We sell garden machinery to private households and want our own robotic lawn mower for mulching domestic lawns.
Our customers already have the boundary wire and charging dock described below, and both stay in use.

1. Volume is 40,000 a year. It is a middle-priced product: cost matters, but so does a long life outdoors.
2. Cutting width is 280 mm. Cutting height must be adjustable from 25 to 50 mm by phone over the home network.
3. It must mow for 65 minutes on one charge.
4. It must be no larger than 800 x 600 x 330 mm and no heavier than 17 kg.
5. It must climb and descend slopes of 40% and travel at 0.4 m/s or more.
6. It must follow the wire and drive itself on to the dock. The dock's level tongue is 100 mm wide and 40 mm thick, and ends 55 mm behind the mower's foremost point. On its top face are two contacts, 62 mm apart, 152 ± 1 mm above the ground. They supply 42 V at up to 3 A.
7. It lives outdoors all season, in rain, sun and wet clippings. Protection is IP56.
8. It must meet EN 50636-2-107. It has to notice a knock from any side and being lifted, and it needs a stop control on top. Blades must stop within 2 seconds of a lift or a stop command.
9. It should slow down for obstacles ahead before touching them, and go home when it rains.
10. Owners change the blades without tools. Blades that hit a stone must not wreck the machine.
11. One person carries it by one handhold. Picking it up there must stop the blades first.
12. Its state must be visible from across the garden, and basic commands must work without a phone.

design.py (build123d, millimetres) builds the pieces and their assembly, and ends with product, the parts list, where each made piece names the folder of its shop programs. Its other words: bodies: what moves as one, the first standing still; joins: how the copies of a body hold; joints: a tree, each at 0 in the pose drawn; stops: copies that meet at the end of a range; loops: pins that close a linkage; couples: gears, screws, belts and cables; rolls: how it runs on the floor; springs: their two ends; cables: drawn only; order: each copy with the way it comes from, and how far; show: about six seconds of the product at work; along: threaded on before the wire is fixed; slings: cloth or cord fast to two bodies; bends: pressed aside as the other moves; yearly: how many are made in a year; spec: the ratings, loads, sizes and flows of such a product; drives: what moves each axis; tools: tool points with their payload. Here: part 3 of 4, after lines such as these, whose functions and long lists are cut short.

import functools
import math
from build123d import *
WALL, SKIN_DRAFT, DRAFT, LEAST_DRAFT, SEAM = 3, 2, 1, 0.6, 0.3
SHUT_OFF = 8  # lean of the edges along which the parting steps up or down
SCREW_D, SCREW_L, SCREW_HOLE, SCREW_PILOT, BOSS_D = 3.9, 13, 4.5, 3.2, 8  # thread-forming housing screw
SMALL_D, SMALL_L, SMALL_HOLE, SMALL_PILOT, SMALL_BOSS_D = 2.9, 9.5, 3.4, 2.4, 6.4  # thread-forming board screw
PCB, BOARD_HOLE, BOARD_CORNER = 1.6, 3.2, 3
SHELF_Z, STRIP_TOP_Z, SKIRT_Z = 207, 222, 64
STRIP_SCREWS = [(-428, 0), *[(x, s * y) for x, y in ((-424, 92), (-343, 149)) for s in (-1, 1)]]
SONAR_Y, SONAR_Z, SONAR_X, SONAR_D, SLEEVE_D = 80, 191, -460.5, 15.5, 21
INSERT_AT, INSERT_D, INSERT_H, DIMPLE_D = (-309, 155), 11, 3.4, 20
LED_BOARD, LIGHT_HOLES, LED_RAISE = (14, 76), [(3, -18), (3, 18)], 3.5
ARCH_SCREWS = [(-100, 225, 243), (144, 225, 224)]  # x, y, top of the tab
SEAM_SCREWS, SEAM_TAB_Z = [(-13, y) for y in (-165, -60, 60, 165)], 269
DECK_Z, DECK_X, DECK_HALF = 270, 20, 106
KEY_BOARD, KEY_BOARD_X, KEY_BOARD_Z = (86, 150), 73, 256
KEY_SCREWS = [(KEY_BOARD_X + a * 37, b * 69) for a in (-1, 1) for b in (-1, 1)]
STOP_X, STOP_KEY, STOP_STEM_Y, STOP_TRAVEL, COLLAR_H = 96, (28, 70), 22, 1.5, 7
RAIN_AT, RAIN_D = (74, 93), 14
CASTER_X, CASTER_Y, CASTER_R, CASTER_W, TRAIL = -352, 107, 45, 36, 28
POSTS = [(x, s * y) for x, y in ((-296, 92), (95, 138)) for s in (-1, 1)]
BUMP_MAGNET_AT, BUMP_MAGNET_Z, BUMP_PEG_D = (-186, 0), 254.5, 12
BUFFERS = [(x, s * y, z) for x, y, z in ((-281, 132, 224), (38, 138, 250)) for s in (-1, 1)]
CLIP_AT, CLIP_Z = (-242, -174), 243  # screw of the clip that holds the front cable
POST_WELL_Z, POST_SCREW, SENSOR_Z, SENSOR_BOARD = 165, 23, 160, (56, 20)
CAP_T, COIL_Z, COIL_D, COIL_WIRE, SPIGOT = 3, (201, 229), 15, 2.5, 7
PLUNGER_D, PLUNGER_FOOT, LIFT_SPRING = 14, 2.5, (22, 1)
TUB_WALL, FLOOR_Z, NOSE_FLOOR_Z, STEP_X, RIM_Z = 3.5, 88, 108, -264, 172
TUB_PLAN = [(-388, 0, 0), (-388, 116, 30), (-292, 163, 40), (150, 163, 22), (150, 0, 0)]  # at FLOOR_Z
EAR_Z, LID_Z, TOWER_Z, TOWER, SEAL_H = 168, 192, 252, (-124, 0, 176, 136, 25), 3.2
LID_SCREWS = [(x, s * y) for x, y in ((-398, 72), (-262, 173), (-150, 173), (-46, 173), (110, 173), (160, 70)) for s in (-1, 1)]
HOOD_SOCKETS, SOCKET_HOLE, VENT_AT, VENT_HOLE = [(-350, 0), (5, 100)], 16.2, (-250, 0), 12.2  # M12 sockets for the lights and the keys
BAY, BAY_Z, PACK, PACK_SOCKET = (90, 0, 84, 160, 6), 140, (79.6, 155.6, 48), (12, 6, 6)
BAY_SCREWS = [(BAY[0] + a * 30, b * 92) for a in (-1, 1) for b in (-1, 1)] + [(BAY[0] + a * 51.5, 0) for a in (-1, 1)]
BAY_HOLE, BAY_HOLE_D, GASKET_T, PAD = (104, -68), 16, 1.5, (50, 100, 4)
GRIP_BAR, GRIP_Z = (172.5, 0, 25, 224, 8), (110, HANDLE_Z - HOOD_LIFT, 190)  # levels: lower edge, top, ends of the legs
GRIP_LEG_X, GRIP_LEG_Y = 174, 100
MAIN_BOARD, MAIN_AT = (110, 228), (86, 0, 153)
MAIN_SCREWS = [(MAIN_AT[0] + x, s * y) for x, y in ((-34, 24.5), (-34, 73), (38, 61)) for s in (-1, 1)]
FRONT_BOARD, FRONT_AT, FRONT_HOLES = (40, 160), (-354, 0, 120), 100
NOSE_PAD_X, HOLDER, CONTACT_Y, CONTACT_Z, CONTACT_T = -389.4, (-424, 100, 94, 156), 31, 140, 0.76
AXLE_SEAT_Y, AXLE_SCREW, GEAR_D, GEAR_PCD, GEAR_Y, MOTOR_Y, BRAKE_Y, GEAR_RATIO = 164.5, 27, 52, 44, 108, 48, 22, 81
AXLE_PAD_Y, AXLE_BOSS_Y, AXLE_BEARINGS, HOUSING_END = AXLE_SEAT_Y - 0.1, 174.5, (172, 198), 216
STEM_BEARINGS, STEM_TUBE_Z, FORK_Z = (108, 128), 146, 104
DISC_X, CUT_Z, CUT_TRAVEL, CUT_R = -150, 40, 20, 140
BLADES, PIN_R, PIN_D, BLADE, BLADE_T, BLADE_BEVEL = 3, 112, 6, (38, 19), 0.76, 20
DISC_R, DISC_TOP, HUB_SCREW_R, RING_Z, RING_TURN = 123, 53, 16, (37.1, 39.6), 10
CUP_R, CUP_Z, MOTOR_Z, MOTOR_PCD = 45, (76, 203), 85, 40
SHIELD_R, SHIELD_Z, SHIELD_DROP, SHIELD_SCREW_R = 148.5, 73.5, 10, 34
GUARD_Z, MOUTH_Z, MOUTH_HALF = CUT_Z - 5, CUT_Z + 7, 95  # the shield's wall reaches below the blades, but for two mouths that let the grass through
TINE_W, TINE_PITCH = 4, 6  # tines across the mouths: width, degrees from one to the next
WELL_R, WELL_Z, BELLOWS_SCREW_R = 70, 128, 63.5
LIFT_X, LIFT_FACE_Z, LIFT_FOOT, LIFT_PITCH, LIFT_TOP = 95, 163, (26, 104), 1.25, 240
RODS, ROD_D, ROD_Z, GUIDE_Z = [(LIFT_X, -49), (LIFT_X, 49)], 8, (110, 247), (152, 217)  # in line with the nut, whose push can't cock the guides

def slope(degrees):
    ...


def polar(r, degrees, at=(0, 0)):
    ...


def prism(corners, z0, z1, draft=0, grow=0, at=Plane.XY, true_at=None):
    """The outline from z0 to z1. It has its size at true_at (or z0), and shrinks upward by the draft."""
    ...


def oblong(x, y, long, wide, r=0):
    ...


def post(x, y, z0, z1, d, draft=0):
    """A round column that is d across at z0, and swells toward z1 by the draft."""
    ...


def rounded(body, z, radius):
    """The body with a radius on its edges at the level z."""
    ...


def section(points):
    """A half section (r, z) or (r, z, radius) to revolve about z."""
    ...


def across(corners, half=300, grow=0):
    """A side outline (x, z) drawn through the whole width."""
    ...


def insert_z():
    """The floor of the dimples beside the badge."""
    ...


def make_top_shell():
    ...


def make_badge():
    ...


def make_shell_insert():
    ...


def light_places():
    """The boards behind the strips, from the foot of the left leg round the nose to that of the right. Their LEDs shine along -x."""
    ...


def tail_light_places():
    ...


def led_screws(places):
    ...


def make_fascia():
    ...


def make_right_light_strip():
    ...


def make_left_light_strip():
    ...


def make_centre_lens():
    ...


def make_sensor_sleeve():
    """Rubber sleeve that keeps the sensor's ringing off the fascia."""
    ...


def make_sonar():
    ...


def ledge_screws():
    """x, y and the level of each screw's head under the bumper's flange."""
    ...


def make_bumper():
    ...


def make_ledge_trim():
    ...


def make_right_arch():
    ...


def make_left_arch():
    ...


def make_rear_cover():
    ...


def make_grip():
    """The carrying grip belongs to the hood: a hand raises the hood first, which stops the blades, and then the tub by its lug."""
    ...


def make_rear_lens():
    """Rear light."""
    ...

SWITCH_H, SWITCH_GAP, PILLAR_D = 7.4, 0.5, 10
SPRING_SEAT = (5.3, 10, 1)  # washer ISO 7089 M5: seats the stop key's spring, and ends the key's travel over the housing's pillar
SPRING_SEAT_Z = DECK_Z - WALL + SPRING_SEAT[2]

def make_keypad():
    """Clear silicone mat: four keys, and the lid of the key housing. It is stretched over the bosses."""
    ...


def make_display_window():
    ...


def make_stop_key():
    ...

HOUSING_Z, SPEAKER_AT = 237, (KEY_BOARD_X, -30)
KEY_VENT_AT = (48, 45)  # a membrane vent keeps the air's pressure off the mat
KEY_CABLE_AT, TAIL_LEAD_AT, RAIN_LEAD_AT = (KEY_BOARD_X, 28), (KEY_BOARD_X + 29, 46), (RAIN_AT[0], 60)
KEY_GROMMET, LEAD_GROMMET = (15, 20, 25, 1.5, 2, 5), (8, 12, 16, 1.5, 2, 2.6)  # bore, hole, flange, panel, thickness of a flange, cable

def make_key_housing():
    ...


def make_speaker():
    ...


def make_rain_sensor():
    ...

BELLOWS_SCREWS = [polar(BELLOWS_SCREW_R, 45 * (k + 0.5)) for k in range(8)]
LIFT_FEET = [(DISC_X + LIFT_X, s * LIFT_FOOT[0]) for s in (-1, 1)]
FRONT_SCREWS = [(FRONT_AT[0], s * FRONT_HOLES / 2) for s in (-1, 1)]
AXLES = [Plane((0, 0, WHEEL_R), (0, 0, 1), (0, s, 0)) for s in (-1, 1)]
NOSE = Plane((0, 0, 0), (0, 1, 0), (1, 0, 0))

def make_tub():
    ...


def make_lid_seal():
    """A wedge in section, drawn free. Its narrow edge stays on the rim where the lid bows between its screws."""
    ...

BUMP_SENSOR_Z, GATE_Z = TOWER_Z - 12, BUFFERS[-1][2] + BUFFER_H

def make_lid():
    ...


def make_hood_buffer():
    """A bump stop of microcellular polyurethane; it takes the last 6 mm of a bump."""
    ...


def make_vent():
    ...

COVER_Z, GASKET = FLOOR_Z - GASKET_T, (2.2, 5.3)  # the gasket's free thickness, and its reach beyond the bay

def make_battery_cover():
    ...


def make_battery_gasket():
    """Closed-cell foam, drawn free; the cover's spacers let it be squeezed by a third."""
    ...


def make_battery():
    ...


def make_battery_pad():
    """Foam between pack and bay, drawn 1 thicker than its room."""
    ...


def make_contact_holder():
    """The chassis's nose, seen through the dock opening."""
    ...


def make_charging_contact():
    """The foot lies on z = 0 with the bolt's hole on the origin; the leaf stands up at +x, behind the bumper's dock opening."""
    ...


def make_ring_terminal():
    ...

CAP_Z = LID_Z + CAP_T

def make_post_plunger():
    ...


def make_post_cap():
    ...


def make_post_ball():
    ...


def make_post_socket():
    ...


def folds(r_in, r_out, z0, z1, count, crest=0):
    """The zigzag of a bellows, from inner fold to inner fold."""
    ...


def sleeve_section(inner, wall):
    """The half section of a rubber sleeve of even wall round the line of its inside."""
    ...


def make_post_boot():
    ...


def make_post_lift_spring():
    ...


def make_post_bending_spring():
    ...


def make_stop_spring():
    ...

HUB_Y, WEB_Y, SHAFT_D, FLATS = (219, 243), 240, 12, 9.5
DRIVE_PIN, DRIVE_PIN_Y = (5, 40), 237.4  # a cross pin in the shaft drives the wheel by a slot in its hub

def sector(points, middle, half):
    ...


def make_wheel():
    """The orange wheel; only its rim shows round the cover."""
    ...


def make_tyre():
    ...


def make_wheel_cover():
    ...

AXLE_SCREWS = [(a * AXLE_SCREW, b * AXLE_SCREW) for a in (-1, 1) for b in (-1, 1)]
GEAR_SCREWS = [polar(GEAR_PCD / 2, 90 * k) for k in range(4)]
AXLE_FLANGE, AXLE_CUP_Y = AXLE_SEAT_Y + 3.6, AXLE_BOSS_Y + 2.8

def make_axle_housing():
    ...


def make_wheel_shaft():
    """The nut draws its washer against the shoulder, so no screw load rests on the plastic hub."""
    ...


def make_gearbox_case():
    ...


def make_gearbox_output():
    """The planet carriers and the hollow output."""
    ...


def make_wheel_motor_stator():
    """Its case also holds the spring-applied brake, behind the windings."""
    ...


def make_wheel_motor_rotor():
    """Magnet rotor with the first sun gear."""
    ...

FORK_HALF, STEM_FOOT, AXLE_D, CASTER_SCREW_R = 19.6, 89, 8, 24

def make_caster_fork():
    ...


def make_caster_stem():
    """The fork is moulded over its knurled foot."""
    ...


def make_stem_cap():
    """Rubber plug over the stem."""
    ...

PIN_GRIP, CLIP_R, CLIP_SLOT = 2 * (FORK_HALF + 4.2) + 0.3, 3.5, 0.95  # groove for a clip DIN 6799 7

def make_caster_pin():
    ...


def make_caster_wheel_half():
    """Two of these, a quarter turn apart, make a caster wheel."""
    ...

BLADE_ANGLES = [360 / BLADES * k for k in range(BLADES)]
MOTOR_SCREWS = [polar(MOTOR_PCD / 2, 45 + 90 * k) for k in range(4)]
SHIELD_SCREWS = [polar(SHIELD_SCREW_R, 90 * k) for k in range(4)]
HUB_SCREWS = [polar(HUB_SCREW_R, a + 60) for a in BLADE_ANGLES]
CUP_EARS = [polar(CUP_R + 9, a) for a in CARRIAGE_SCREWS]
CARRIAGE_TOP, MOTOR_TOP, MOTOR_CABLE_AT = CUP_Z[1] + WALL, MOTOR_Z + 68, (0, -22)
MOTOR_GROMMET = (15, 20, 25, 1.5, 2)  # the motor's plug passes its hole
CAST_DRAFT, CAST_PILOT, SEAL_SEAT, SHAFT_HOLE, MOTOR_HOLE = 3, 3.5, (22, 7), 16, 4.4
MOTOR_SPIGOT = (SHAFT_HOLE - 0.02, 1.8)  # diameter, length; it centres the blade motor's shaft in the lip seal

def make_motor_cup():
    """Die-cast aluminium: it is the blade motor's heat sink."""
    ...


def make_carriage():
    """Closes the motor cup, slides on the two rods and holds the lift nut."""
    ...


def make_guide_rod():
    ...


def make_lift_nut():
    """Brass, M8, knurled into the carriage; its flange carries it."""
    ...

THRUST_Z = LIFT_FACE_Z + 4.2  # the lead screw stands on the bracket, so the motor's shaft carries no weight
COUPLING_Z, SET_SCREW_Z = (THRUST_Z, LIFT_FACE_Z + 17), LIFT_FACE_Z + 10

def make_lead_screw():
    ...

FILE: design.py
def make_lift_bracket():
    reach, foot = LIFT_FOOT
    with BuildPart() as bracket:
        add(rounded(post(0, 0, THRUST_Z, foot, 36, DRAFT), THRUST_Z, 3))
        add(prism(oblong(0, 0, 16, 2 * reach + 12, 6), foot, foot + WALL, 2))
        add(rounded(post(0, 0, LIFT_FACE_Z, foot, 30.8, DRAFT), LIFT_FACE_Z, 1.3), mode=Mode.SUBTRACT)
        add([post(0, 0, LIFT_FACE_Z, LIFT_FACE_Z + 2.2, 16.1), post(0, 0, LIFT_FACE_Z, THRUST_Z, 6.8)], mode=Mode.SUBTRACT)
        add([post(0, s * 11, LIFT_FACE_Z, THRUST_Z, 3.3) for s in (-1, 1)], mode=Mode.SUBTRACT)
        add([post(0, s * reach, foot, foot + WALL, SCREW_HOLE) for s in (-1, 1)], mode=Mode.SUBTRACT)
    return bracket.part


def make_lift_motor_case():
    with BuildPart() as case:
        revolve(section([(0, -64), (12, -64), (12, -56), (13.85, -56), (13.85, -26), (14, -26), (14, 0), (8, 0), (8, 2), (3.05, 2), (3.05, -10), (0, -10)]), Axis.Z)
        add([post(0, s * 11, 0, -6, 3) for s in (-1, 1)], mode=Mode.SUBTRACT)
    return case.part


def make_lift_motor_shaft():
    with BuildPart() as shaft:
        add(post(0, 0, -9.9, 14, 5.98))
        add(prism(oblong(4.5, 0, 4, 8), 4, 14), mode=Mode.SUBTRACT)
    return shaft.part


def make_blade_motor_stator():
    r, tip = MOTOR_SPIGOT[0] / 2, MOTOR_Z - MOTOR_SPIGOT[1]
    with BuildPart() as stator:
        revolve(section([(4.05, MOTOR_Z), (28.5, MOTOR_Z), (28.5, MOTOR_TOP, 3), (0, MOTOR_TOP), (0, MOTOR_TOP - 8), (4.05, MOTOR_TOP - 8), (4.05, MOTOR_TOP - 17), (15.4, MOTOR_TOP - 17),
                         (15.4, MOTOR_Z + 11), (4.05, MOTOR_Z + 11)]), Axis.Z)
        revolve(section([(4.05, tip), (r - 0.4, tip), (r, tip + 0.4), (r, MOTOR_Z), (4.05, MOTOR_Z)]), Axis.Z)
        add([post(x, y, MOTOR_Z, MOTOR_Z + 9, 4) for x, y in MOTOR_SCREWS], mode=Mode.SUBTRACT)
    return stator.part


HUB_SET_Z, HUB_Z, SHAFT_TIP_Z = CUP_Z[0] - 8, (DISC_TOP - 2.5, CUP_Z[0] - 1), MOTOR_Z - 30


def make_blade_motor_rotor():
    with BuildPart() as rotor:
        revolve(section([(0, SHAFT_TIP_Z + 9), (2, SHAFT_TIP_Z + 9), (2, SHAFT_TIP_Z), (3.3, SHAFT_TIP_Z), (4, SHAFT_TIP_Z + 0.7), (4, MOTOR_Z + 11.1), (15, MOTOR_Z + 11.1),
                         (15, MOTOR_TOP - 17.1), (4, MOTOR_TOP - 17.1), (4, MOTOR_TOP - 9), (0, MOTOR_TOP - 9)]), Axis.Z)
        add(prism(oblong(5.5, 0, 4, 8), HUB_SET_Z - 2.6, HUB_SET_Z + 2.6), mode=Mode.SUBTRACT)
    return rotor.part


def make_disc_hub():
    """An end screw draws its floor against the motor's shaft, and a set screw keys it. Its pilot centres the disc, and its neck shields the lip seal."""
    z, (low, top), floor = DISC_TOP, HUB_Z, SHAFT_TIP_Z
    with BuildPart() as hub:
        revolve(section([(2.25, low), (7.5, low), (8, low + 0.5), (8, z), (22, z), (22, z + 6), (9, z + 6), (9, top - 0.5), (8.5, top), (4.4, top), (4.01, top - 0.4),
                         (4.01, floor + 0.5), (3.9, floor + 0.5), (3.9, floor), (2.25, floor)]), Axis.Z)
        add([post(x, y, z, z + 6, 4) for x, y in HUB_SCREWS], mode=Mode.SUBTRACT)
        add(NOSE * post(0, HUB_SET_Z, 0, 10, 4), mode=Mode.SUBTRACT)
    return hub.part


PIN_TOP, NECK_R, DISC_Z, DISC_T = CUT_Z + 11, 2, CUT_Z + 2, 3.2
RING_R, LATCHES = (95, DISC_R - 1), (60, 180)

LEVER, LEVER_SLIT = (5, 24), 4.5  # width, degrees long
TOOTH, TOOTH_R, CATCH, BARB = (3.5, 6), RING_R[0] + LEVER[0] + 0.3, 2.5, 0.8  # width and length; its outer face; depth of the notch


def make_blade_disc():
    under, t = DISC_Z, DISC_T
    with BuildPart() as disc:
        revolve(section([(8.05, DISC_TOP - t), (34, DISC_TOP - t), (90, under), (DISC_R, under), (DISC_R - 0.3, under + t + 2.5), (DISC_R - 2.6, under + t + 2.5), (DISC_R - 2.8, under + t),
                         (90.3, under + t), (34.3, DISC_TOP), (8.05, DISC_TOP)]), Axis.Z)
        pins = [polar(PIN_R, a) for a in BLADE_ANGLES]
        add([post(x, y, PIN_TOP, under + 1, 12.5, DRAFT).fuse(post(x, y, CUT_Z + 1.3, under + 1, 12)) for x, y in pins])
        # three windows for the ring's latches, so that it fits every way round: a way in, a ramp, then a square notch
        half, inner, crest, wide = TOOTH[1] / 2 + 0.15, TOOTH_R - TOOTH[0] - CATCH - 0.8, TOOTH_R - CATCH, TOOTH_R + BARB + 0.6
        window = [(inner, half), (TOOTH_R + 0.15, half), (TOOTH_R + 0.15, -half), (crest, -half), polar(crest, -3.4), polar(wide, 2.2 - RING_TURN), polar(wide, -2.3 - RING_TURN),
                  polar(inner, -2.4 - RING_TURN)]
        add([prism(window, under, under + t, -DRAFT).rotate(Axis.Z, a + LATCHES[0]) for a in BLADE_ANGLES], mode=Mode.SUBTRACT)
        add([post(x, y, CUT_Z, PIN_TOP, PIN_D - 0.05).fuse(post(x, y, PIN_TOP - 0.6, PIN_TOP, PIN_D - 0.05, 45)) for x, y in pins], mode=Mode.SUBTRACT)
        add([post(x, y, DISC_TOP - t, DISC_TOP, 4.5) for x, y in HUB_SCREWS], mode=Mode.SUBTRACT)
    return disc.part


def make_blade_pin():
    r, neck = PIN_D / 2, RING_Z[0]
    with BuildPart() as pin:
        revolve(section([(0, neck - 2), (r - 0.5, neck - 2), (r, neck - 1.5), (r, neck), (NECK_R, neck), (NECK_R, CUT_Z), (r, CUT_Z), (r, PIN_TOP, 0.5), (4.8, PIN_TOP), (4.8, PIN_TOP + 2, 0.5), (0, PIN_TOP + 2)]), Axis.Z)
    return pin.part


BLADE_TIP = round(math.sqrt(CUT_R ** 2 - (BLADE[1] / 2 - 1) ** 2) - PIN_R, 1)


def make_blade():
    """Pivots on the origin; both long edges are ground, for the disc runs both ways."""
    long, wide = BLADE
    land = BLADE_T / slope(BLADE_BEVEL)
    with BuildPart() as blade:
        add(prism(oblong(BLADE_TIP - long / 2, 0, long, wide, 1), 0, BLADE_T))
        for s in (-1, 1):
            add(prism([(s * wide / 2, 0), (s * wide / 2, BLADE_T), (s * (wide / 2 - land), BLADE_T)], -long, long, at=NOSE), mode=Mode.SUBTRACT)
        Cylinder(PIN_D / 2 + 0.15, 5, mode=Mode.SUBTRACT)
    return blade.part


BARB_Z = DISC_Z + DISC_T + 0.3


def latch_post(side):
    """A side outline (r, z) as wide as the latch's tooth."""
    return across(side, 10) & prism(oblong(TOOTH_R, 0, 20, TOOTH[1]), RING_Z[0], BARB_Z + 5, SHUT_OFF / 2, true_at=DISC_Z)


def make_clamp_ring():
    """Keyholes turn under the pins' heads and trap the blades. Two latches on the inner rim rise through the disc and hook over it.
    Two thumbs must press both inward; spinning throws them deeper into their notches."""
    (low, high), (inner, outer), half = RING_Z, RING_R, NECK_R + 0.3
    lean, lever, back = (high + 1 - low) * slope(DRAFT), inner + LEVER[0], TOOTH_R - TOOTH[0]
    arc = lambda r0, r1, a0, a1, z=low: sector([(r0, z), (r1, z), (r1 + lean, high + 1), (r0 - lean, high + 1)], (a0 + a1) / 2, (a1 - a0) / 2)
    slit = lambda a0, a1: [arc(lever, lever + LEVER_SLIT, a0, a1), post(*polar(lever + LEVER_SLIT / 2, a0), low, high + 1, LEVER_SLIT + 0.2, DRAFT)]
    tooth = latch_post([(back, low), (TOOTH_R, low), (TOOTH_R + 0.1, BARB_Z), (TOOTH_R + BARB, BARB_Z), (TOOTH_R + BARB - 0.05, BARB_Z + 1), (TOOTH_R - 0.8, BARB_Z + 2.5), (back + 0.2, BARB_Z + 2.5)])
    with BuildPart() as ring:
        revolve(section([(inner, low), (outer, low), (outer - 0.05, high), (inner + 0.05, high)]), Axis.Z)
        for a in BLADE_ANGLES:
            # a sloped pad carries the blade; it is cut back round the pin, whose neck has 0.4 of play
            add(post(*polar(PIN_R, a), CUT_Z, high, 12, 65))
            add(arc(PIN_R - half, PIN_R + half, a, a + RING_TURN), mode=Mode.SUBTRACT)
            add([post(*polar(PIN_R, a), low, high + 1, 2 * half + 0.2, DRAFT), post(*polar(PIN_R, a + RING_TURN), low, high + 1, PIN_D + 0.8, DRAFT)], mode=Mode.SUBTRACT)
            add([arc(PIN_R - PIN_D / 2 - 0.3, PIN_R + PIN_D / 2 + 0.3, a, a + 5, high), post(*polar(PIN_R, a), high, high + 1, PIN_D + 0.9, DRAFT)], mode=Mode.SUBTRACT)
        for a in LATCHES:
            add([*slit(a - LEVER[1], a + 3), arc(inner - 1, lever + LEVER_SLIT, a + 2.5, a + 4)], mode=Mode.SUBTRACT)
            add(tooth.rotate(Axis.Z, a))
        # a shorter slit at the third window keeps the ring in balance
        third = 2 * LATCHES[1] - LATCHES[0]
        add(slit(third - LEVER[1] + 1, third - 2), mode=Mode.SUBTRACT)
    return ring.part


def seal_rib(r, z):
    """A narrow ring that squeezes a flange of the bellows by a fifth, with little force."""
    return Solid.revolve(section([(r - 0.8, z), (r + 0.8, z), (r + 0.55, z + 0.5), (r - 0.55, z + 0.5)]), 360, Axis.Z)


def make_shield():
    """A fixed guard round the blades' circle; it rises and falls with them."""
    top, brim, t = SHIELD_Z, SHIELD_Z - SHIELD_DROP, 2.5
    mouths = [(-MOUTH_HALF - 2, GUARD_Z - 1), (MOUTH_HALF + 2, GUARD_Z - 1), (MOUTH_HALF, MOUTH_Z), (-MOUTH_HALF, MOUTH_Z)]
    # tines across the mouths keep a test finger out; a rib up to the shield's roof backs each
    tines = [prism(oblong(SHIELD_R, 0, 20, TINE_W), GUARD_Z - 2, brim, -LEAST_DRAFT, true_at=GUARD_Z).rotate(Axis.Z, a + TINE_PITCH * k) for a in (0, 180) for k in range(-6, 7)]
    backing = Solid.revolve(section([(SHIELD_R - 4.8, GUARD_Z), (SHIELD_R - 1.5, GUARD_Z), (SHIELD_R - 2.5, brim - t - 2.7), (SHIELD_R - 5.1, brim - t - 2.7)]), 360, Axis.Z)
    with BuildPart() as shield:
        revolve(section([(27, top - t), (51, top - t, t / 2), (60, brim - t, 1.5 * t), (SHIELD_R - WALL - 0.5, brim - t - 4, WALL), (SHIELD_R - WALL, GUARD_Z), (SHIELD_R, GUARD_Z),
                         (SHIELD_R - 0.6, brim - 4, 4.5), (61.2, brim, t / 2), (52.2, top, 1.5 * t), (27, top)]), Axis.Z)
        add(prism(mouths, -200, 200, at=Plane.YZ).cut(*tines), mode=Mode.SUBTRACT)
        add([tine & backing for tine in tines])
        add([post(x, y, CUP_Z[0], top, BOSS_D) for x, y in SHIELD_SCREWS] + [seal_rib(CUP_R - 3.5, top)])
        add([post(x, y, top - t, CUP_Z[0], SCREW_HOLE) for x, y in SHIELD_SCREWS], mode=Mode.SUBTRACT)
    return shield.part


BELLOWS_FLANGE = 2.2


def bellows_line():
    return [(CUP_R + 2.5, SHIELD_Z + 1), *folds(CUP_R + 2.5, CUP_R + 10, CUP_Z[0] + 2, WELL_Z - 5, 4, 1.6), (CUP_R + 2.5, WELL_Z - 1)]


def make_bellows():
    with BuildPart() as bellows:
        revolve(section(sleeve_section(bellows_line(), 1.3)), Axis.Z)
        revolve(section([(CUP_R - 6, SHIELD_Z), (CUP_R + 3.8, SHIELD_Z), (CUP_R + 3.8, CUP_Z[0]), (CUP_R - 6, CUP_Z[0])]), Axis.Z)
        revolve(section([(CUP_R + 2.5, WELL_Z - BELLOWS_FLANGE), (WELL_R - 1, WELL_Z - BELLOWS_FLANGE), (WELL_R - 1, WELL_Z), (CUP_R + 2.5, WELL_Z)]), Axis.Z)
        add([post(x, y, WELL_Z - 4, WELL_Z, 7.4) for x, y in BELLOWS_SCREWS], mode=Mode.SUBTRACT)
    return bellows.part


def make_bellows_ring():
    top = WELL_Z - BELLOWS_FLANGE
    with BuildPart() as ring:
        revolve(section([(CUP_R + 12.7, top - WALL), (WELL_R - 2.5, top - WALL), (WELL_R - 2.4, top - 8), (WELL_R - 0.7, top - 8), (WELL_R - 0.6, top), (CUP_R + 12.6, top)]), Axis.Z)
        add([post(x, y, WELL_Z, top, 7) for x, y in BELLOWS_SCREWS] + [seal_rib(CUP_R + 13.7, top)])
        add([post(x, y, top - WALL, WELL_Z, SCREW_HOLE) for x, y in BELLOWS_SCREWS], mode=Mode.SUBTRACT)
    return ring.part


# ================================================================ circuit boards, bare
def board(size, holes):
    return prism(oblong(0, 0, *size, BOARD_CORNER), 0, PCB).cut(*[post(x, y, 0, PCB, BOARD_HOLE) for x, y in holes])


MAIN_HOLES = [(x - MAIN_AT[0], y) for x, y in MAIN_SCREWS]
KEY_HOLES = [(x - KEY_BOARD_X, y) for x, y in KEY_SCREWS]
FRONT_BOARD_HOLES = [(0, s * FRONT_HOLES / 2) for s in (-1, 1)]
HALL_HOLES = [(s * POST_SCREW, 0) for s in (-1, 1)]
MAIN_WINDOW = (BAY_HOLE[0] - MAIN_AT[0], BAY_HOLE[1], BAY_HOLE_D)  # the battery's lead comes up through it
KEY_WINDOW = (STOP_X - KEY_BOARD_X, 0, PILLAR_D + 1.4)  # for the key housing's pillar
# where the plugs stand on each board; the light boards' wires are soldered in
MAIN_PLUGS = {"battery": (-6, -87), "charge": (-44, -87), "left wheel": (-48, -49), "blade": (-48, 0), "right wheel": (-48, 49), "lift": (-48, 84), "front": (22, 50),
              "posts": (20, 70), "keys": (20, 79), "lights": (-14, 88)}
FRONT_PLUG = (12, 26)
KEY_PLUGS = {name: (x - KEY_BOARD_X, y) for name, (x, y) in (("main", KEY_CABLE_AT), ("rain", RAIN_LEAD_AT), ("rear light", TAIL_LEAD_AT), ("speaker", (KEY_BOARD_X, -58)))}
LIGHT_PLUGS, HALL_PLUG = {"in": (2, -35), "sensor": (4.5, 0), "out": (2, 35)}, (12, -5)


def make_main_board():
    with BuildPart() as pcb:
        add(board(MAIN_BOARD, MAIN_HOLES))
        with Locations(MAIN_WINDOW[:2]):
            Hole(BAY_HOLE_D / 2)
    return pcb.part


def make_front_board():
    with BuildPart() as pcb:
        add(board(FRONT_BOARD, FRONT_BOARD_HOLES))
    return pcb.part


def make_key_board():
    with BuildPart() as pcb:
        add(board(KEY_BOARD, KEY_HOLES))
        with Locations(KEY_WINDOW[:2]):
            Hole(KEY_WINDOW[2] / 2)
    return pcb.part


def make_light_board():
    with BuildPart() as pcb:
        add(board(LED_BOARD, LIGHT_HOLES))
    return pcb.part


def make_hall_board():
    with BuildPart() as pcb:
        add(board(SENSOR_BOARD, HALL_HOLES))
    return pcb.part


def make_bump_board():
    with BuildPart() as pcb:
        add(board(SENSOR_BOARD, HALL_HOLES))
    return pcb.part


# ================================================================ standard parts
def make_tapping_screw(d, length):
    head, high = 1.9 * d, 0.83 * d
    with BuildPart() as screw:
        revolve(section([(0, -length), (0.1 * d, -length), (d / 2, 0.8 * d - length), (d / 2, 0), (head / 2, 0), (head / 2, 0.58 * high), (head / 3, high), (0, high)]), Axis.Z)
        add([prism(oblong(0, 0, *size), high * 0.5, high) for size in ((d, 0.25 * d), (0.25 * d, d))], mode=Mode.SUBTRACT)
    return screw.part


def make_cap_screw(d, length):
    head, key = {3: (5.5, 2.5), 4: (7, 3)}[d]
    with BuildPart() as screw:
        revolve(section([(0, -length), (d / 2 - 0.45, -length), (d / 2, 0.45 - length), (d / 2, 0), (head / 2, 0), (head / 2, d - 0.35), (head / 2 - 0.35, d), (0, d)]), Axis.Z)
        with BuildSketch(Plane.XY.offset(d)):
            RegularPolygon(key / 2, 6, major_radius=False)
        extrude(amount=-0.55 * d, mode=Mode.SUBTRACT)
    return screw.part


def make_set_screw():
    with BuildPart() as screw:
        revolve(section([(0, -5), (1.55, -5), (2, -4.5), (2, 0), (0, 0)]), Axis.Z)
        with BuildSketch():
            RegularPolygon(1, 6, major_radius=False)
        extrude(amount=-2, mode=Mode.SUBTRACT)
    return screw.part


def make_dowel(d, length):
    with BuildPart() as pin:
        Cylinder(d / 2, length, align=(Align.CENTER, Align.CENTER, Align.MIN))
        chamfer(pin.edges().filter_by(GeomType.CIRCLE), 0.1 * d)
    return pin.part


def make_nut(d, flats, high, collar=0):
    with BuildPart() as nut:
        with BuildSketch():
            RegularPolygon(flats / 2, 6, major_radius=False)
        extrude(amount=high)
        if collar:
            add(post(0, 0, high, collar, 0.94 * flats, -15))
        add(post(0, 0, 0, max(high, collar), d), mode=Mode.SUBTRACT)
    return nut.part


def make_ring(bore, outside, high):
    """A washer, or one ring of a ball bearing."""
    with BuildPart() as ring:
        Cylinder(outside / 2, high, align=(Align.CENTER, Align.CENTER, Align.MIN))
        if bore:
            Hole(bore / 2)
    return ring.part


def make_circlip(groove, back=1.8, lug=3.3):
    """Shaft circlip DIN 471, 1 thick, as it sits in its groove."""
    r = groove / 2
    with BuildPart() as clip:
        with BuildSketch():
            with Locations((0, 0.2 * back)):
                Circle(r + 0.8 * back)
            with Locations((-3.2, -0.6 * r), (3.2, -0.6 * r)):
                Rectangle(3.4, r + lug, align=(Align.CENTER, Align.MAX))
            Circle(r + lug, mode=Mode.INTERSECT)
            Circle(r, mode=Mode.SUBTRACT)
            Rectangle(3, r + 2 * lug, align=(Align.CENTER, Align.MAX), mode=Mode.SUBTRACT)
        extrude(amount=1)
    return clip.part


def make_e_clip():
    with BuildPart() as clip:
        with BuildSketch():
            Circle(2 * CLIP_R)
            Circle(CLIP_R, mode=Mode.SUBTRACT)
            Rectangle(14, 6, align=(Align.MIN, Align.CENTER), mode=Mode.SUBTRACT)
        extrude(amount=0.9)
    return clip.part


def make_o_ring(bore, cord):
    with BuildPart() as ring:
        Torus((bore + cord) / 2, cord / 2)
    return ring.part


def make_lip_seal(d, outside, wide=7):
    r, h = d / 2, (outside - d) / 2
    case = [(0.93, 0), (1, 0.1), (1, 0.9), (0.93, 1), (0.76, 1), (0.72, 0.95), (0.72, 0.28)]
    lip = [(0.3, 0.28), (0.25, 0.42), (0.3, 0.56), (0.3, 0.76), (0.36, 0.8), (0.36, 0.88), (0.3, 0.95), (0.23, 0.95), (0, 0.72), (0.205, 0.28), (0.22, 0)]
    with BuildPart() as seal:
        revolve(section([(r + a * h, b * wide) for a, b in case] + [(r + a * wide, b * wide) for a, b in lip]), Axis.Z)
    return seal.part


def make_grommet(bore, hole, flange, panel, thick, cable=0):
    """The panel lies on z = 0. A blind one has a skin, which is stretched round its cable."""
    r, groove, rim, top = bore / 2, hole / 2, flange / 2, panel + thick
    with BuildPart() as grommet:
        revolve(section([(r, -thick, 0.3), (rim, -thick, 0.6), (rim, 0, 0.6), (groove, 0), (groove, panel), (rim, panel, 0.6), (rim, top, 0.6), (r, top, 0.3)]), Axis.Z)
        if cable:
            add(post(0, 0, -thick, 0.8 - thick, bore + 1).cut(post(0, 0, -thick, 0, cable)))
    return grommet.part


P_CLIP_D = 4  # diameter of the cable or bundle that it holds
P_CLIP_W = 10  # width of the band
P_CLIP_T = 1.2  # thickness of the band
P_CLIP_BEND = 1  # inner radius of the upper leg's bend
P_CLIP_HOLE = 4.4  # screw hole
P_CLIP_HX = 10.0  # from the cable's axis to the screw
P_CLIP_END = 15.0  # from the cable's axis to the legs' end


def make_p_clip_band():
    r, b = P_CLIP_D / 2 + P_CLIP_T / 2, P_CLIP_BEND + P_CLIP_T / 2  # to the middle of the band: the loop, the upper leg's bend
    zl, zu = r + P_CLIP_T / 2, 1.5 * P_CLIP_T + 0.2
    fall = math.asin((zl - zu - b) / (r + b))
    xb = (r + b) * math.cos(fall)
    deg = math.degrees(fall)
    with BuildPart() as band:
        with BuildLine(Plane.XZ) as path:
            Line((P_CLIP_END, P_CLIP_T / 2), (0, P_CLIP_T / 2))
            CenterArc((0, zl), r, -90, -270 - deg)
            CenterArc((xb, zu + b), b, 180 - deg, 90 + deg)
            Line((xb, zu), (P_CLIP_END, zu))
        with BuildSketch(Plane(origin=(P_CLIP_END, 0, P_CLIP_T / 2), x_dir=(0, 1, 0), z_dir=(-1, 0, 0))):
            Rectangle(P_CLIP_W, P_CLIP_T)
        sweep(path=path.line)
        with Locations((P_CLIP_HX, 0)):
            Cylinder(P_CLIP_HOLE / 2, 10, mode=Mode.SUBTRACT)
        fillet(band.edges().filter_by(Axis.Z).group_by(Axis.X)[-1], 0.4 * P_CLIP_W)  # the legs' rounded ends
    return band.part


M12_SOCKET, M12_PLUG = (16, 20, -9, 10), (20, 19, 26, 29)  # socket: thread, flange, tail, face; plug: ring, body, height of its arm, the arm's length
M12_REACH, M12_CUP, M12_NUT = 8.5, 4, (19, 2, 3)  # nut: across flats, where it begins, thickness


def make_panel_socket():
    """Circular connector M12, rear mount; its flange seals against the panel's back on z = 0. Insert and contacts are drawn as one"""
    thread, flange, tail, face = M12_SOCKET
    with BuildPart() as socket:
        revolve(section([(0, tail - M12_CUP), (3.3, tail - M12_CUP), (3.3, tail), (thread / 2, tail), (thread / 2, -3), (flange / 2, -3), (flange / 2, 0), (thread / 2, 0),
                         (thread / 2, face - 0.4), (thread / 2 - 0.4, face), (6, face), (6, 1), (4.2, 1), (4.2, face - 0.5), (0, face - 0.5)]), Axis.Z)
    return socket.part


def make_socket_nut():
    flats, start, thick = M12_NUT
    with BuildPart() as nut:
        with BuildSketch(Plane.XY.offset(start)):
            RegularPolygon(flats / 2, 6, major_radius=False)
            Circle(M12_SOCKET[0] / 2 + 0.04, mode=Mode.SUBTRACT)
        extrude(amount=thick)
    return nut.part


def make_angled_plug():
    """Its plug; the threaded ring begins on z = 0, and the cable leaves along +x. Ring and body are drawn as one"""
    ring, body, high, arm = M12_PLUG
    with BuildPart() as plug:
        revolve(section([(4.35, 0), (5.6, 0), (6, 0.4), (6, M12_REACH), (ring / 2, M12_REACH), (ring / 2, 14), (body / 2, 14), (body / 2, high + body / 2, 6), (0, high + body / 2),
                         (0, M12_REACH + 0.5), (4.35, M12_REACH + 0.5)]), Axis.Z)
        add([NOSE * post(0, high, 0, arm - 10, body - 1), NOSE * post(0, high, arm - 10, arm, body - 1.6)])
    return plug.part


# ================================================================ places
def at(x, y, z, way=(0, 0, 1)):
    """A place whose z axis points the given way."""
    return Plane((x, y, z), (0, 0, 1) if not way[2] else (1, 0, 0), way).location


DOWN = (0, 0, -1)
SIDES = (-1, 1)
CUTTER = Pos(DISC_X, 0)
WHEELS = [axle.location for axle in AXLES]
CASTERS = [Pos(CASTER_X, s * CASTER_Y) for s in SIDES]
CASTER_HALVES = [caster * at(TRAIL, 0, CASTER_R, (0, s, 0)) * Rot(0, 0, 45 + 45 * s) for caster in CASTERS for s in SIDES]
POST_PLACES = [Pos(x, y) for x, y in POSTS]
SONARS = [at(SONAR_X, s * SONAR_Y, SONAR_Z, (-1, 0, 0)) for s in SIDES]
LIGHTS, TAIL_LIGHTS = light_places(), tail_light_places()
PANEL_SOCKETS = [Pos(x, y, LID_Z - WALL) for x, y in HOOD_SOCKETS]
HOOD_PLUGS = [socket * Pos(0, 0, M12_SOCKET[3] - M12_REACH) * Rot(0, 0, turn) for socket, turn in zip(PANEL_SOCKETS, (90, -90))]
HALLS = [at(x, y, SENSOR_Z, DOWN) for x, y in POSTS] + [at(*BUMP_MAGNET_AT, BUMP_SENSOR_Z, DOWN) * Rot(0, 0, 90)]
BLADE_PLACES = [CUTTER * Rot(0, 0, a) * Pos(PIN_R, 0) for a in BLADE_ANGLES]
WALL_X = TUB_PLAN[0][0] + TUB_WALL - (CONTACT_Z - 4.5 - FLOOR_Z) * slope(DRAFT)  # inside the nose, under the contact bolts' washers
TERMINAL_X = WALL_X + 0.5
CLIP_PLACE = at(*CLIP_AT, CLIP_Z, DOWN) * Rot(0, 0, 180) * Pos(-P_CLIP_HX, 0)

if __name__ == "__main__":
    screw, small_screw = make_tapping_screw(SCREW_D, SCREW_L), make_tapping_screw(SMALL_D, SMALL_L)
    m4x10, m4x50, m3x8, set_screw = make_cap_screw(4, 10), make_cap_screw(4, 50), make_cap_screw(3, 8), make_set_screw()
    inner_6001, outer_6001, inner_6000, outer_6000 = make_ring(12, 17.1, 8), make_ring(17.2, 28, 8), make_ring(10, 15.1, 8), make_ring(15.2, 26, 8)
    circlip_12, circlip_10, e_clip, magnet, drive_pin = make_circlip(11.5), make_circlip(9.6), make_e_clip(), make_ring(0, 8, 3), make_dowel(*DRIVE_PIN)
    wheel, tyre, wheel_cover, axle_housing, wheel_shaft = make_wheel(), make_tyre(), make_wheel_cover(), make_axle_housing(), make_wheel_shaft()
    gear_case, gear_output, stator, rotor = make_gearbox_case(), make_gearbox_output(), make_wheel_motor_stator(), make_wheel_motor_rotor()
    axle_seal, axle_o_ring, wheel_washer, wheel_nut = make_lip_seal(12, 30), make_o_ring(56, 2), make_ring(8.4, 16, 1.6), make_nut(8, 13, 6.8, 9.2)
    fork, stem, stem_cap, caster_pin, caster_half = make_caster_fork(), make_caster_stem(), make_stem_cap(), make_caster_pin(), make_caster_wheel_half()
    plunger, post_cap, ball, socket, boot, post_o_ring = make_post_plunger(), make_post_cap(), make_post_ball(), make_post_socket(), make_post_boot(), make_o_ring(30, 1.5)
    lift_spring, bending_spring, hall_board, light_board = make_post_lift_spring(), make_post_bending_spring(), make_hall_board(), make_light_board()
    contact, terminal, contact_nut, rod, blade, blade_pin = make_charging_contact(), make_ring_terminal(), make_nut(4, 7, 3.2, 5), make_guide_rod(), make_blade(), make_blade_pin()
    sonar, sleeve, insert, buffer, lead_grommet = make_sonar(), make_sensor_sleeve(), make_shell_insert(), make_hood_buffer(), make_grommet(*LEAD_GROMMET)
    panel_socket, socket_nut, angled_plug, vent, gland_nut = make_panel_socket(), make_socket_nut(), make_angled_plug(), make_vent(), make_nut(12, 18, 6)
    bonded_seal, m4_washer, wave_washer, bolt_o_ring, holder_o_ring = make_ring(4.1, 7, 1), make_ring(4.3, 9, 0.8), make_ring(4.3, 9, 0.5), make_o_ring(4, 1.5), make_o_ring(5, 1.5)
    assembly = Compound(children=[
        make_tub(),  # Tub-1
        make_lid_seal(),  # Lid seal-1
        make_lid(),  # Lid-1
        *[at(x, y, EAR_Z + WALL) * screw for x, y in LID_SCREWS],  # Lid screw
        *[at(*place) * buffer for place in BUFFERS],  # Hood buffer
        PANEL_SOCKETS[0] * panel_socket,  # Light socket-1
        PANEL_SOCKETS[0] * Pos(0, 0, WALL - M12_NUT[1]) * socket_nut,  # Light socket nut-1
        HOOD_PLUGS[0] * angled_plug,  # Light plug-1
        PANEL_SOCKETS[1] * panel_socket,  # Key socket-1
        PANEL_SOCKETS[1] * Pos(0, 0, WALL - M12_NUT[1]) * socket_nut,  # Key socket nut-1
        HOOD_PLUGS[1] * angled_plug,  # Key plug-1
        at(*VENT_AT, LID_Z - WALL, DOWN) * gland_nut,  # Gland nut-1
        at(*VENT_AT, LID_Z) * vent,  # Vent-1
        at(*BAY[:2], FLOOR_Z + 1) * make_battery(),  # Battery-1
        at(*BAY[:2], FLOOR_Z + PACK[2]) * Pos(0, 0, 1) * make_battery_pad(),  # Battery pad-1
        make_battery_gasket(),  # Battery gasket-1
        make_battery_cover(),  # Battery cover-1
        *[at(x, y, COVER_Z - WALL, DOWN) * screw for x, y in BAY_SCREWS],  # Battery cover screw
        at(*MAIN_AT) * make_main_board(),  # Main board-1
        *[at(x, y, MAIN_AT[2] + PCB) * small_screw for x, y in MAIN_SCREWS],  # Main board screw
        at(*FRONT_AT) * make_front_board(),  # Front board-1
        *[at(x, y, FRONT_AT[2] + PCB) * small_screw for x, y in FRONT_SCREWS],  # Front board screw
        make_contact_holder(),  # Contact holder-1
        *[at(NOSE_PAD_X - 0.575, s * CONTACT_Y, CONTACT_Z, (1, 0, 0)) * holder_o_ring for s in SIDES],  # Holder O-ring
        *[at(HOLDER[0] + 1, s * CONTACT_Y, CONTACT_Z, (1, 0, 0)) * bolt_o_ring for s in SIDES],  # Bolt O-ring
        *[at(HOLDER[0], s * CONTACT_Y, CONTACT_Z, (-1, 0, 0)) * contact for s in SIDES],  # Charging contact
        *[at(HOLDER[0] - CONTACT_T, s * CONTACT_Y, CONTACT_Z, (-1, 0, 0)) * m4x50 for s in SIDES],  # Contact bolt
        *[at(WALL_X, s * CONTACT_Y, CONTACT_Z, (1, 0, 0)) * wave_washer for s in SIDES],  # Wave washer
        *[at(TERMINAL_X, s * CONTACT_Y, CONTACT_Z, (1, 0, 0)) * Rot(0, 0, -90 * s) * terminal for s in SIDES],  # Ring terminal
        *[at(TERMINAL_X + 0.8, s * CONTACT_Y, CONTACT_Z, (1, 0, 0)) * contact_nut for s in SIDES],  # Contact nut
        *[place * axle_housing for place in WHEELS],  # Axle housing
        *[place * Pos(0, 0, AXLE_PAD_Y + 0.75) * axle_o_ring for place in WHEELS],  # Axle O-ring
        *[place * Pos(x, y, AXLE_CUP_Y) * screw for place in WHEELS for x, y in AXLE_SCREWS],  # Axle housing screw
        *[place * Pos(0, 0, z) * outer_6001 for place in WHEELS for z in AXLE_BEARINGS],  # Axle bearing outer ring
        *[place * Pos(0, 0, z) * inner_6001 for place in WHEELS for z in AXLE_BEARINGS],  # Axle bearing inner ring
        *[place * at(0, 0, HOUSING_END, DOWN) * axle_seal for place in WHEELS],  # Axle lip seal
        *[place * wheel_shaft for place in WHEELS],  # Wheel shaft
        *[place * Pos(0, 0, AXLE_BEARINGS[1] + 8.05) * circlip_12 for place in WHEELS],  # Shaft circlip
        *[place * gear_case for place in WHEELS],  # Gearbox case
        *[place * gear_output for place in WHEELS],  # Gearbox output
        *[place * stator for place in WHEELS],  # Wheel motor stator
        *[place * rotor for place in WHEELS],  # Wheel motor rotor
        *[place * Pos(x, y, AXLE_FLANGE) * bonded_seal for place in WHEELS for x, y in GEAR_SCREWS],  # Gearbox screw seal
        *[place * Pos(x, y, AXLE_FLANGE + 1) * m4x10 for place in WHEELS for x, y in GEAR_SCREWS],  # Gearbox screw, thread lock
        *[place * at(0, -DRIVE_PIN[1] / 2, DRIVE_PIN_Y, (0, 1, 0)) * drive_pin for place in WHEELS],  # Drive pin
        *[place * wheel for place in WHEELS],  # Wheel
        *[place * tyre for place in WHEELS],  # Tyre
        *[place * Pos(0, 0, HUB_Y[1]) * wheel_washer for place in WHEELS],  # Wheel washer
        *[place * Pos(0, 0, HUB_Y[1] + 1.6) * wheel_nut for place in WHEELS],  # Wheel nut
        *[place * wheel_cover for place in WHEELS],  # Wheel cover
        *[place * Pos(0, 0, z) * outer_6000 for place in CASTERS for z in STEM_BEARINGS],  # Stem bearing outer ring
        *[place * Pos(0, 0, z) * inner_6000 for place in CASTERS for z in STEM_BEARINGS],  # Stem bearing inner ring
        *[place * stem for place in CASTERS],  # Caster stem
        *[place * Pos(0, 0, STEM_BEARINGS[1] + 8.05) * circlip_10 for place in CASTERS],  # Stem circlip
        *[place * Pos(0, 0, STEM_TUBE_Z) * stem_cap for place in CASTERS],  # Stem cap
        *[place * fork for place in CASTERS],  # Caster fork
        *[place * at(TRAIL, s * (FORK_HALF + 4.3), CASTER_R, (0, s, 0)) * caster_pin for place, s in zip(CASTERS, SIDES)],  # Caster pin
        *[place * at(TRAIL, s * (FORK_HALF + 4.3 - PIN_GRIP - 0.02), CASTER_R, (0, -s, 0)) * e_clip for place, s in zip(CASTERS, SIDES)],  # Caster clip
        *[place * caster_half for place in CASTER_HALVES],  # Caster wheel half
        *[place * Pos(s * CASTER_SCREW_R, 0, 3) * screw for place in CASTER_HALVES for s in SIDES],  # Caster wheel screw
        *[CUTTER * Pos(x, y, ROD_Z[0]) * rod for x, y in RODS],  # Guide rod
        CUTTER * Pos(LIFT_X, 0) * make_lift_bracket(),  # Lift bracket-1
        *[at(x, y, LIFT_FOOT[1] + WALL) * screw for x, y in LIFT_FEET],  # Lift bracket screw
        CUTTER * Pos(LIFT_X, 0, LIFT_FACE_Z) * make_lift_motor_case(),  # Lift motor case-1
        CUTTER * Pos(LIFT_X, 0, LIFT_FACE_Z) * make_lift_motor_shaft(),  # Lift motor shaft-1
        *[CUTTER * Pos(LIFT_X, s * 11, THRUST_Z) * m3x8 for s in SIDES],  # Lift motor screw, thread lock
        CUTTER * Pos(LIFT_X, 0) * make_lead_screw(),  # Lead screw-1
        CUTTER * at(LIFT_X + 7.5, 0, SET_SCREW_Z, (1, 0, 0)) * set_screw,  # Set screw, thread lock-1
        CUTTER * at(8.5, 0, HUB_SET_Z, (1, 0, 0)) * set_screw,  # Set screw, thread lock-2
        CUTTER * Pos(LIFT_X, 0, CUP_Z[1]) * make_lift_nut(),  # Lift nut-1
        CUTTER * make_carriage(),  # Carriage-1
        CUTTER * Pos(*MOTOR_CABLE_AT, CUP_Z[1]) * make_grommet(*MOTOR_GROMMET),  # Motor grommet-1
        *[CUTTER * Pos(x, y, CARRIAGE_TOP) * screw for x, y in CUP_EARS],  # Carriage screw
        CUTTER * make_motor_cup(),  # Motor cup-1
        CUTTER * Pos(0, 0, CUP_Z[0]) * make_lip_seal(8, *SEAL_SEAT),  # Motor lip seal-1
        CUTTER * make_blade_motor_stator(),  # Blade motor stator-1
        CUTTER * make_blade_motor_rotor(),  # Blade motor rotor-1
        *[CUTTER * at(x, y, MOTOR_Z - WALL, DOWN) * bonded_seal for x, y in MOTOR_SCREWS],  # Motor screw seal
        *[CUTTER * at(x, y, MOTOR_Z - WALL - 1, DOWN) * m4x10 for x, y in MOTOR_SCREWS],  # Blade motor screw, thread lock
        CUTTER * make_bellows(),  # Bellows-1
        CUTTER * make_bellows_ring(),  # Bellows ring-1
        *[CUTTER * at(x, y, WELL_Z - BELLOWS_FLANGE - WALL, DOWN) * screw for x, y in BELLOWS_SCREWS],  # Bellows screw
        CUTTER * make_shield(),  # Shield-1

        *[CUTTER * at(x, y, SHIELD_Z - 2.5, DOWN) * screw for x, y in SHIELD_SCREWS],  # Shield screw
        CUTTER * make_disc_hub(),  # Disc hub-1
        CUTTER * at(0, 0, HUB_Z[0], DOWN) * m4x10,  # Hub screw, thread lock-1
        CUTTER * make_blade_disc(),  # Blade disc-1
        *[CUTTER * at(x, y, DISC_TOP - DISC_T, DOWN) * m4_washer for x, y in HUB_SCREWS],  # Disc washer
        *[CUTTER * at(x, y, DISC_TOP - 4, DOWN) * m4x10 for x, y in HUB_SCREWS],  # Disc screw, thread lock
        *[place * blade_pin for place in BLADE_PLACES],  # Blade pin
        *[place * Pos(0, 0, CUT_Z) * blade for place in BLADE_PLACES],  # Blade
        CUTTER * make_clamp_ring(),  # Clamp ring-1
        *[place * plunger for place in POST_PLACES],  # Post plunger
        *[place * Pos(0, 0, POST_WELL_Z + 0.3) * magnet for place in POST_PLACES],  # Magnet
        at(*BUMP_MAGNET_AT, BUMP_MAGNET_Z) * magnet,  # Magnet-5
        *[place * Pos(0, 0, POST_WELL_Z + PLUNGER_FOOT) * lift_spring for place in POST_PLACES],  # Post lift spring
        *[place * Pos(0, 0, LID_Z + 0.55) * post_o_ring for place in POST_PLACES],  # Post O-ring
        *[place * post_cap for place in POST_PLACES],  # Post cap
        *[place * Pos(s * POST_SCREW, 0, CAP_Z) * screw for place in POST_PLACES for s in SIDES],  # Post cap screw
        *[place * Pos(0, 0, COIL_Z[0]) * bending_spring for place in POST_PLACES],  # Post bending spring
        *[place * ball for place in POST_PLACES],  # Post ball
        *[place * boot for place in POST_PLACES],  # Post boot
        *[place * socket for place in POST_PLACES],  # Post socket
        *[place * hall_board for place in HALLS[:-1]],  # Hall board
        HALLS[-1] * make_bump_board(),  # Bump board-1
        *[place * Pos(s * POST_SCREW, 0, PCB) * small_screw for place in HALLS for s in SIDES],  # Hall board screw
        make_top_shell(),  # Top shell-1
        make_badge(),  # Badge-1
        CLIP_PLACE * make_p_clip_band(),  # Cable clip-1
        CLIP_PLACE * Pos(P_CLIP_HX, 0, 2 * P_CLIP_T + 0.2) * screw,  # Cable clip screw-1
        *[at(INSERT_AT[0], s * INSERT_AT[1], insert_z()) * insert for s in SIDES],  # Shell insert
        make_left_light_strip(),  # Left light strip-1
        make_right_light_strip(),  # Right light strip-1
        make_centre_lens(),  # Centre lens-1
        make_fascia(),  # Fascia-1
        *[at(x, y, STRIP_TOP_Z - 4.5, DOWN) * screw for x, y in STRIP_SCREWS],  # Fascia screw
        *[place * sleeve for place in SONARS],  # Sensor sleeve
        *[place * sonar for place in SONARS],  # Ultrasonic sensor
        *[place * light_board for place in (*LIGHTS, *TAIL_LIGHTS)],  # Light board
        *[place * Pos(0, 0, PCB) * small_screw for place in led_screws(LIGHTS)],  # Light board screw
        *[place * at(0, 0, 0, DOWN) * small_screw for place in led_screws(TAIL_LIGHTS)],  # Light board screw
        make_ledge_trim(),  # Ledge trim-1
        make_bumper(),  # Bumper-1
        *[at(x, y, z, DOWN) * screw for x, y, z in ledge_screws()],  # Bumper screw
        make_left_arch(),  # Left arch-1
        make_right_arch(),  # Right arch-1
        *[at(x, s * y, z - WALL, DOWN) * screw for s in SIDES for x, y, z in ARCH_SCREWS],  # Arch screw
        make_rear_cover(),  # Rear cover-1
        *[at(x, y, SEAM_TAB_Z - WALL, DOWN) * screw for x, y in SEAM_SCREWS],  # Rear cover screw
        make_grip(),  # Grip-1
        *[at(GRIP_LEG_X, s * GRIP_LEG_Y, GRIP_Z[2] - WALL, DOWN) * screw for s in SIDES],  # Grip screw
        make_rear_lens(),  # Rear lens-1
        at(*RAIN_AT, DECK_Z) * make_rain_sensor(),  # Rain sensor-1
        make_display_window(),  # Display window-1
        make_stop_key(),  # Stop key-1
        at(STOP_X, 0, SPRING_SEAT_Z) * make_stop_spring(),  # Stop spring-1
        at(STOP_X, 0, DECK_Z - WALL) * make_ring(*SPRING_SEAT),  # Spring seat-1
        make_keypad(),  # Keypad-1
        at(KEY_BOARD_X, 0, KEY_BOARD_Z - PCB) * make_key_board(),  # Key board-1
        make_key_housing(),  # Key housing-1
        at(*KEY_CABLE_AT, HOUSING_Z) * make_grommet(*KEY_GROMMET),  # Key cable grommet-1
        at(*TAIL_LEAD_AT, HOUSING_Z) * lead_grommet,  # Light lead grommet-1
        at(*RAIN_LEAD_AT, HOUSING_Z) * lead_grommet,  # Rain lead grommet-1
        at(*SPEAKER_AT, HOUSING_Z + 2.5, DOWN) * make_speaker(),  # Loudspeaker-1
        at(*KEY_VENT_AT, HOUSING_Z + 2.5) * gland_nut,  # Gland nut-2
        at(*KEY_VENT_AT, HOUSING_Z, DOWN) * vent,  # Vent-2
        *[at(x, y, KEY_BOARD_Z - PCB - 2, DOWN) * small_screw for x, y in KEY_SCREWS],  # Key housing screw
    ])


# ================================================================ the product
GREY, BLACK, DARK, ORANGE, WHITE = "#565c60 plastic", "#303030 plastic", "#242526 plastic", "#f37a1f plastic", "#ececec plastic"
MADE = {
    "Top shell": ("ASA", GREY), "Badge": ("ASA", ORANGE), "Shell insert": ("stainless steel 304", "stainless steel"), "Left light strip": ("PC", WHITE),
    "Right light strip": ("PC", WHITE), "Centre lens": ("PC", WHITE), "Fascia": ("ASA", BLACK), "Sensor sleeve": ("rubber EPDM", "black rubber"),
    "Ledge trim": ("ASA", GREY), "Bumper": ("ASA", BLACK), "Left arch": ("ASA", BLACK), "Right arch": ("ASA", BLACK), "Rear cover": ("ASA", "#3c3e40 plastic"),
    "Rear lens": ("PC", WHITE), "Display window": ("PC", "clear"), "Stop key": ("ASA", "#d0261c plastic"), "Stop spring": ("stainless steel 304", "stainless steel"),
    "Keypad": ("silicone", "clear"), "Key housing": ("PA6-GF30", DARK), "Grip": ("PP-GF30", DARK), "Tub": ("PP-GF30", DARK), "Lid": ("PP-GF30", DARK), "Lid seal": ("silicone", "grey rubber"),
    "Battery cover": ("PP-GF30", DARK), "Battery gasket": ("foam", "black foam"), "Battery pad": ("foam", "grey foam"), "Contact holder": ("PA6-GF30", DARK),
    "Charging contact": ("phosphor bronze", "nickel"), "Axle housing": ("PA6-GF30", DARK), "Wheel shaft": ("stainless steel 303", "stainless steel"),
    "Wheel": ("PP-GF30", ORANGE), "Tyre": ("TPE", "#262626 plastic"), "Wheel cover": ("ASA", "#3a3b3c plastic"), "Caster stem": ("stainless steel 304", "stainless steel"),
    "Stem cap": ("rubber EPDM", "black rubber"), "Caster fork": ("PA6-GF30", DARK), "Caster pin": ("stainless steel 304", "stainless steel"), "Caster wheel half": ("PA6", DARK),
    "Guide rod": ("stainless steel 304", "stainless steel"), "Lift bracket": ("PA6-GF30", DARK), "Lead screw": ("stainless steel 303", "stainless steel"),
    "Lift nut": ("brass C360", "brass"), "Carriage": ("acetal (POM)", WHITE), "Motor cup": ("aluminium A380", "black paint"), "Bellows": ("rubber EPDM", "black rubber"),
    "Bellows ring": ("PP-GF30", DARK), "Shield": ("PP-GF30", DARK), "Disc hub": ("aluminium 6061-T6", "aluminium"), "Blade disc": ("PA6-GF30", DARK),
    "Blade pin": ("stainless steel 420", "stainless steel"), "Blade": ("stainless steel 420", "stainless steel"), "Clamp ring": ("PA6-GF30", DARK),
    "Post plunger": ("PBT-GF30", DARK), "Post lift spring": ("stainless steel 304", "stainless steel"), "Post cap": ("PA6-GF30", DARK),
    "Post bending spring": ("spring steel", "zinc steel"), "Post ball": ("acetal (POM)", DARK), "Post boot": ("rubber EPDM", "black rubber"),
    "Post socket": ("rubber EPDM", "black rubber"), "Hood buffer": ("foam", "black foam"),
    **{name: ("FR4", "green") for name in ("Main board", "Front board", "Key board", "Light board", "Hall board", "Bump board")}}
STANDARD = {
    f"TAPPING {SCREW_D}x{SCREW_L}": ["Lid screw", "Battery cover screw", "Axle housing screw", "Caster wheel screw", "Lift bracket screw", "Carriage screw", "Bellows screw",
                                     "Shield screw", "Post cap screw", "Fascia screw", "Bumper screw", "Arch screw", "Rear cover screw", "Cable clip screw", "Grip screw"],
    f"TAPPING {SMALL_D}x{SMALL_L}": ["Main board screw", "Front board screw", "Hall board screw", "Light board screw", "Key housing screw"],
    "ISO4762 M4x10": ["Gearbox screw, thread lock", "Disc screw, thread lock", "Blade motor screw, thread lock", "Hub screw, thread lock"],
    "ISO4762 M4x50": ["Contact bolt"], "ISO4762 M3x8": ["Lift motor screw, thread lock"],
    "ISO4026 M4x5": ["Set screw, thread lock"], "ISO10511 M4": ["Contact nut"], "ISO7040 M8": ["Wheel nut"], "ISO7089 M8": ["Wheel washer"], "ISO7089 M5": ["Spring seat"], "ISO4035 M12x1.5": ["Gland nut"],
    "ISO2338 5x40": ["Drive pin"], "DIN6799 7": ["Caster clip"], "MAGNET 8x3": ["Magnet"], "ORING 56x2": ["Axle O-ring"], "ORING 30x1.5": ["Post O-ring"],
    "ORING 4x1.5": ["Bolt O-ring"], "ORING 5x1.5": ["Holder O-ring"], "DIN137 M4": ["Wave washer"], "ISO7089 M4": ["Disc washer"]}
WHEEL_DRIVE = f"brushless motor with planetary gearbox 52 mm, 36 V 30 W, {GEAR_RATIO}:1, 5 N m, Hall encoder, spring-applied brake 0.1 N m"
BLADE_MOTOR = "brushless motor 57 mm, 36 V 100 W, 0.33 N m, 3000 rpm, two ball bearings, Hall encoder, thermistor in the winding"
LIFT_MOTOR = "planetary gear motor 28 mm, 12 V, 100 rpm, 0.35 N m, with encoder and suppression capacitors"


def tapped(d, pitch, places, z0, z1):
    return [{"male": False, "d": d, "pitch": pitch, "from": [x, y, z0], "to": [x, y, z1]} for x, y in places]


def unit(name, material, finish, grams, **more):
    return {"bought": name, "material": material, "finish": finish, "grams": grams, **more}


PIECES = {name: {"folder": name.lower().replace(" ", "_"), "material": material, "finish": finish} for name, (material, finish) in MADE.items()}
PIECES |= {name: {"bought": size} for size, names in STANDARD.items() for name in names}
for name in ("Caster clip", "Contact bolt", "Contact nut", "Gearbox screw, thread lock", "Disc screw, thread lock", "Blade motor screw, thread lock", "Set screw, thread lock",
             "Hub screw, thread lock", "Drive pin", "Spring seat", "Wave washer", "Disc washer"):
    PIECES[name]["finish"] = "stainless steel"
PIECES |= {f"{name} bearing {ring} ring": unit(f"sealed ball bearing {size}", "steel", "steel", grams)
           for name, size, masses in (("Axle", "6001-2RS, 12 x 28 x 8", (15, 7)), ("Stem", "6000-2RS, 10 x 26 x 8", (13, 6))) for ring, grams in zip(("outer", "inner"), masses)}
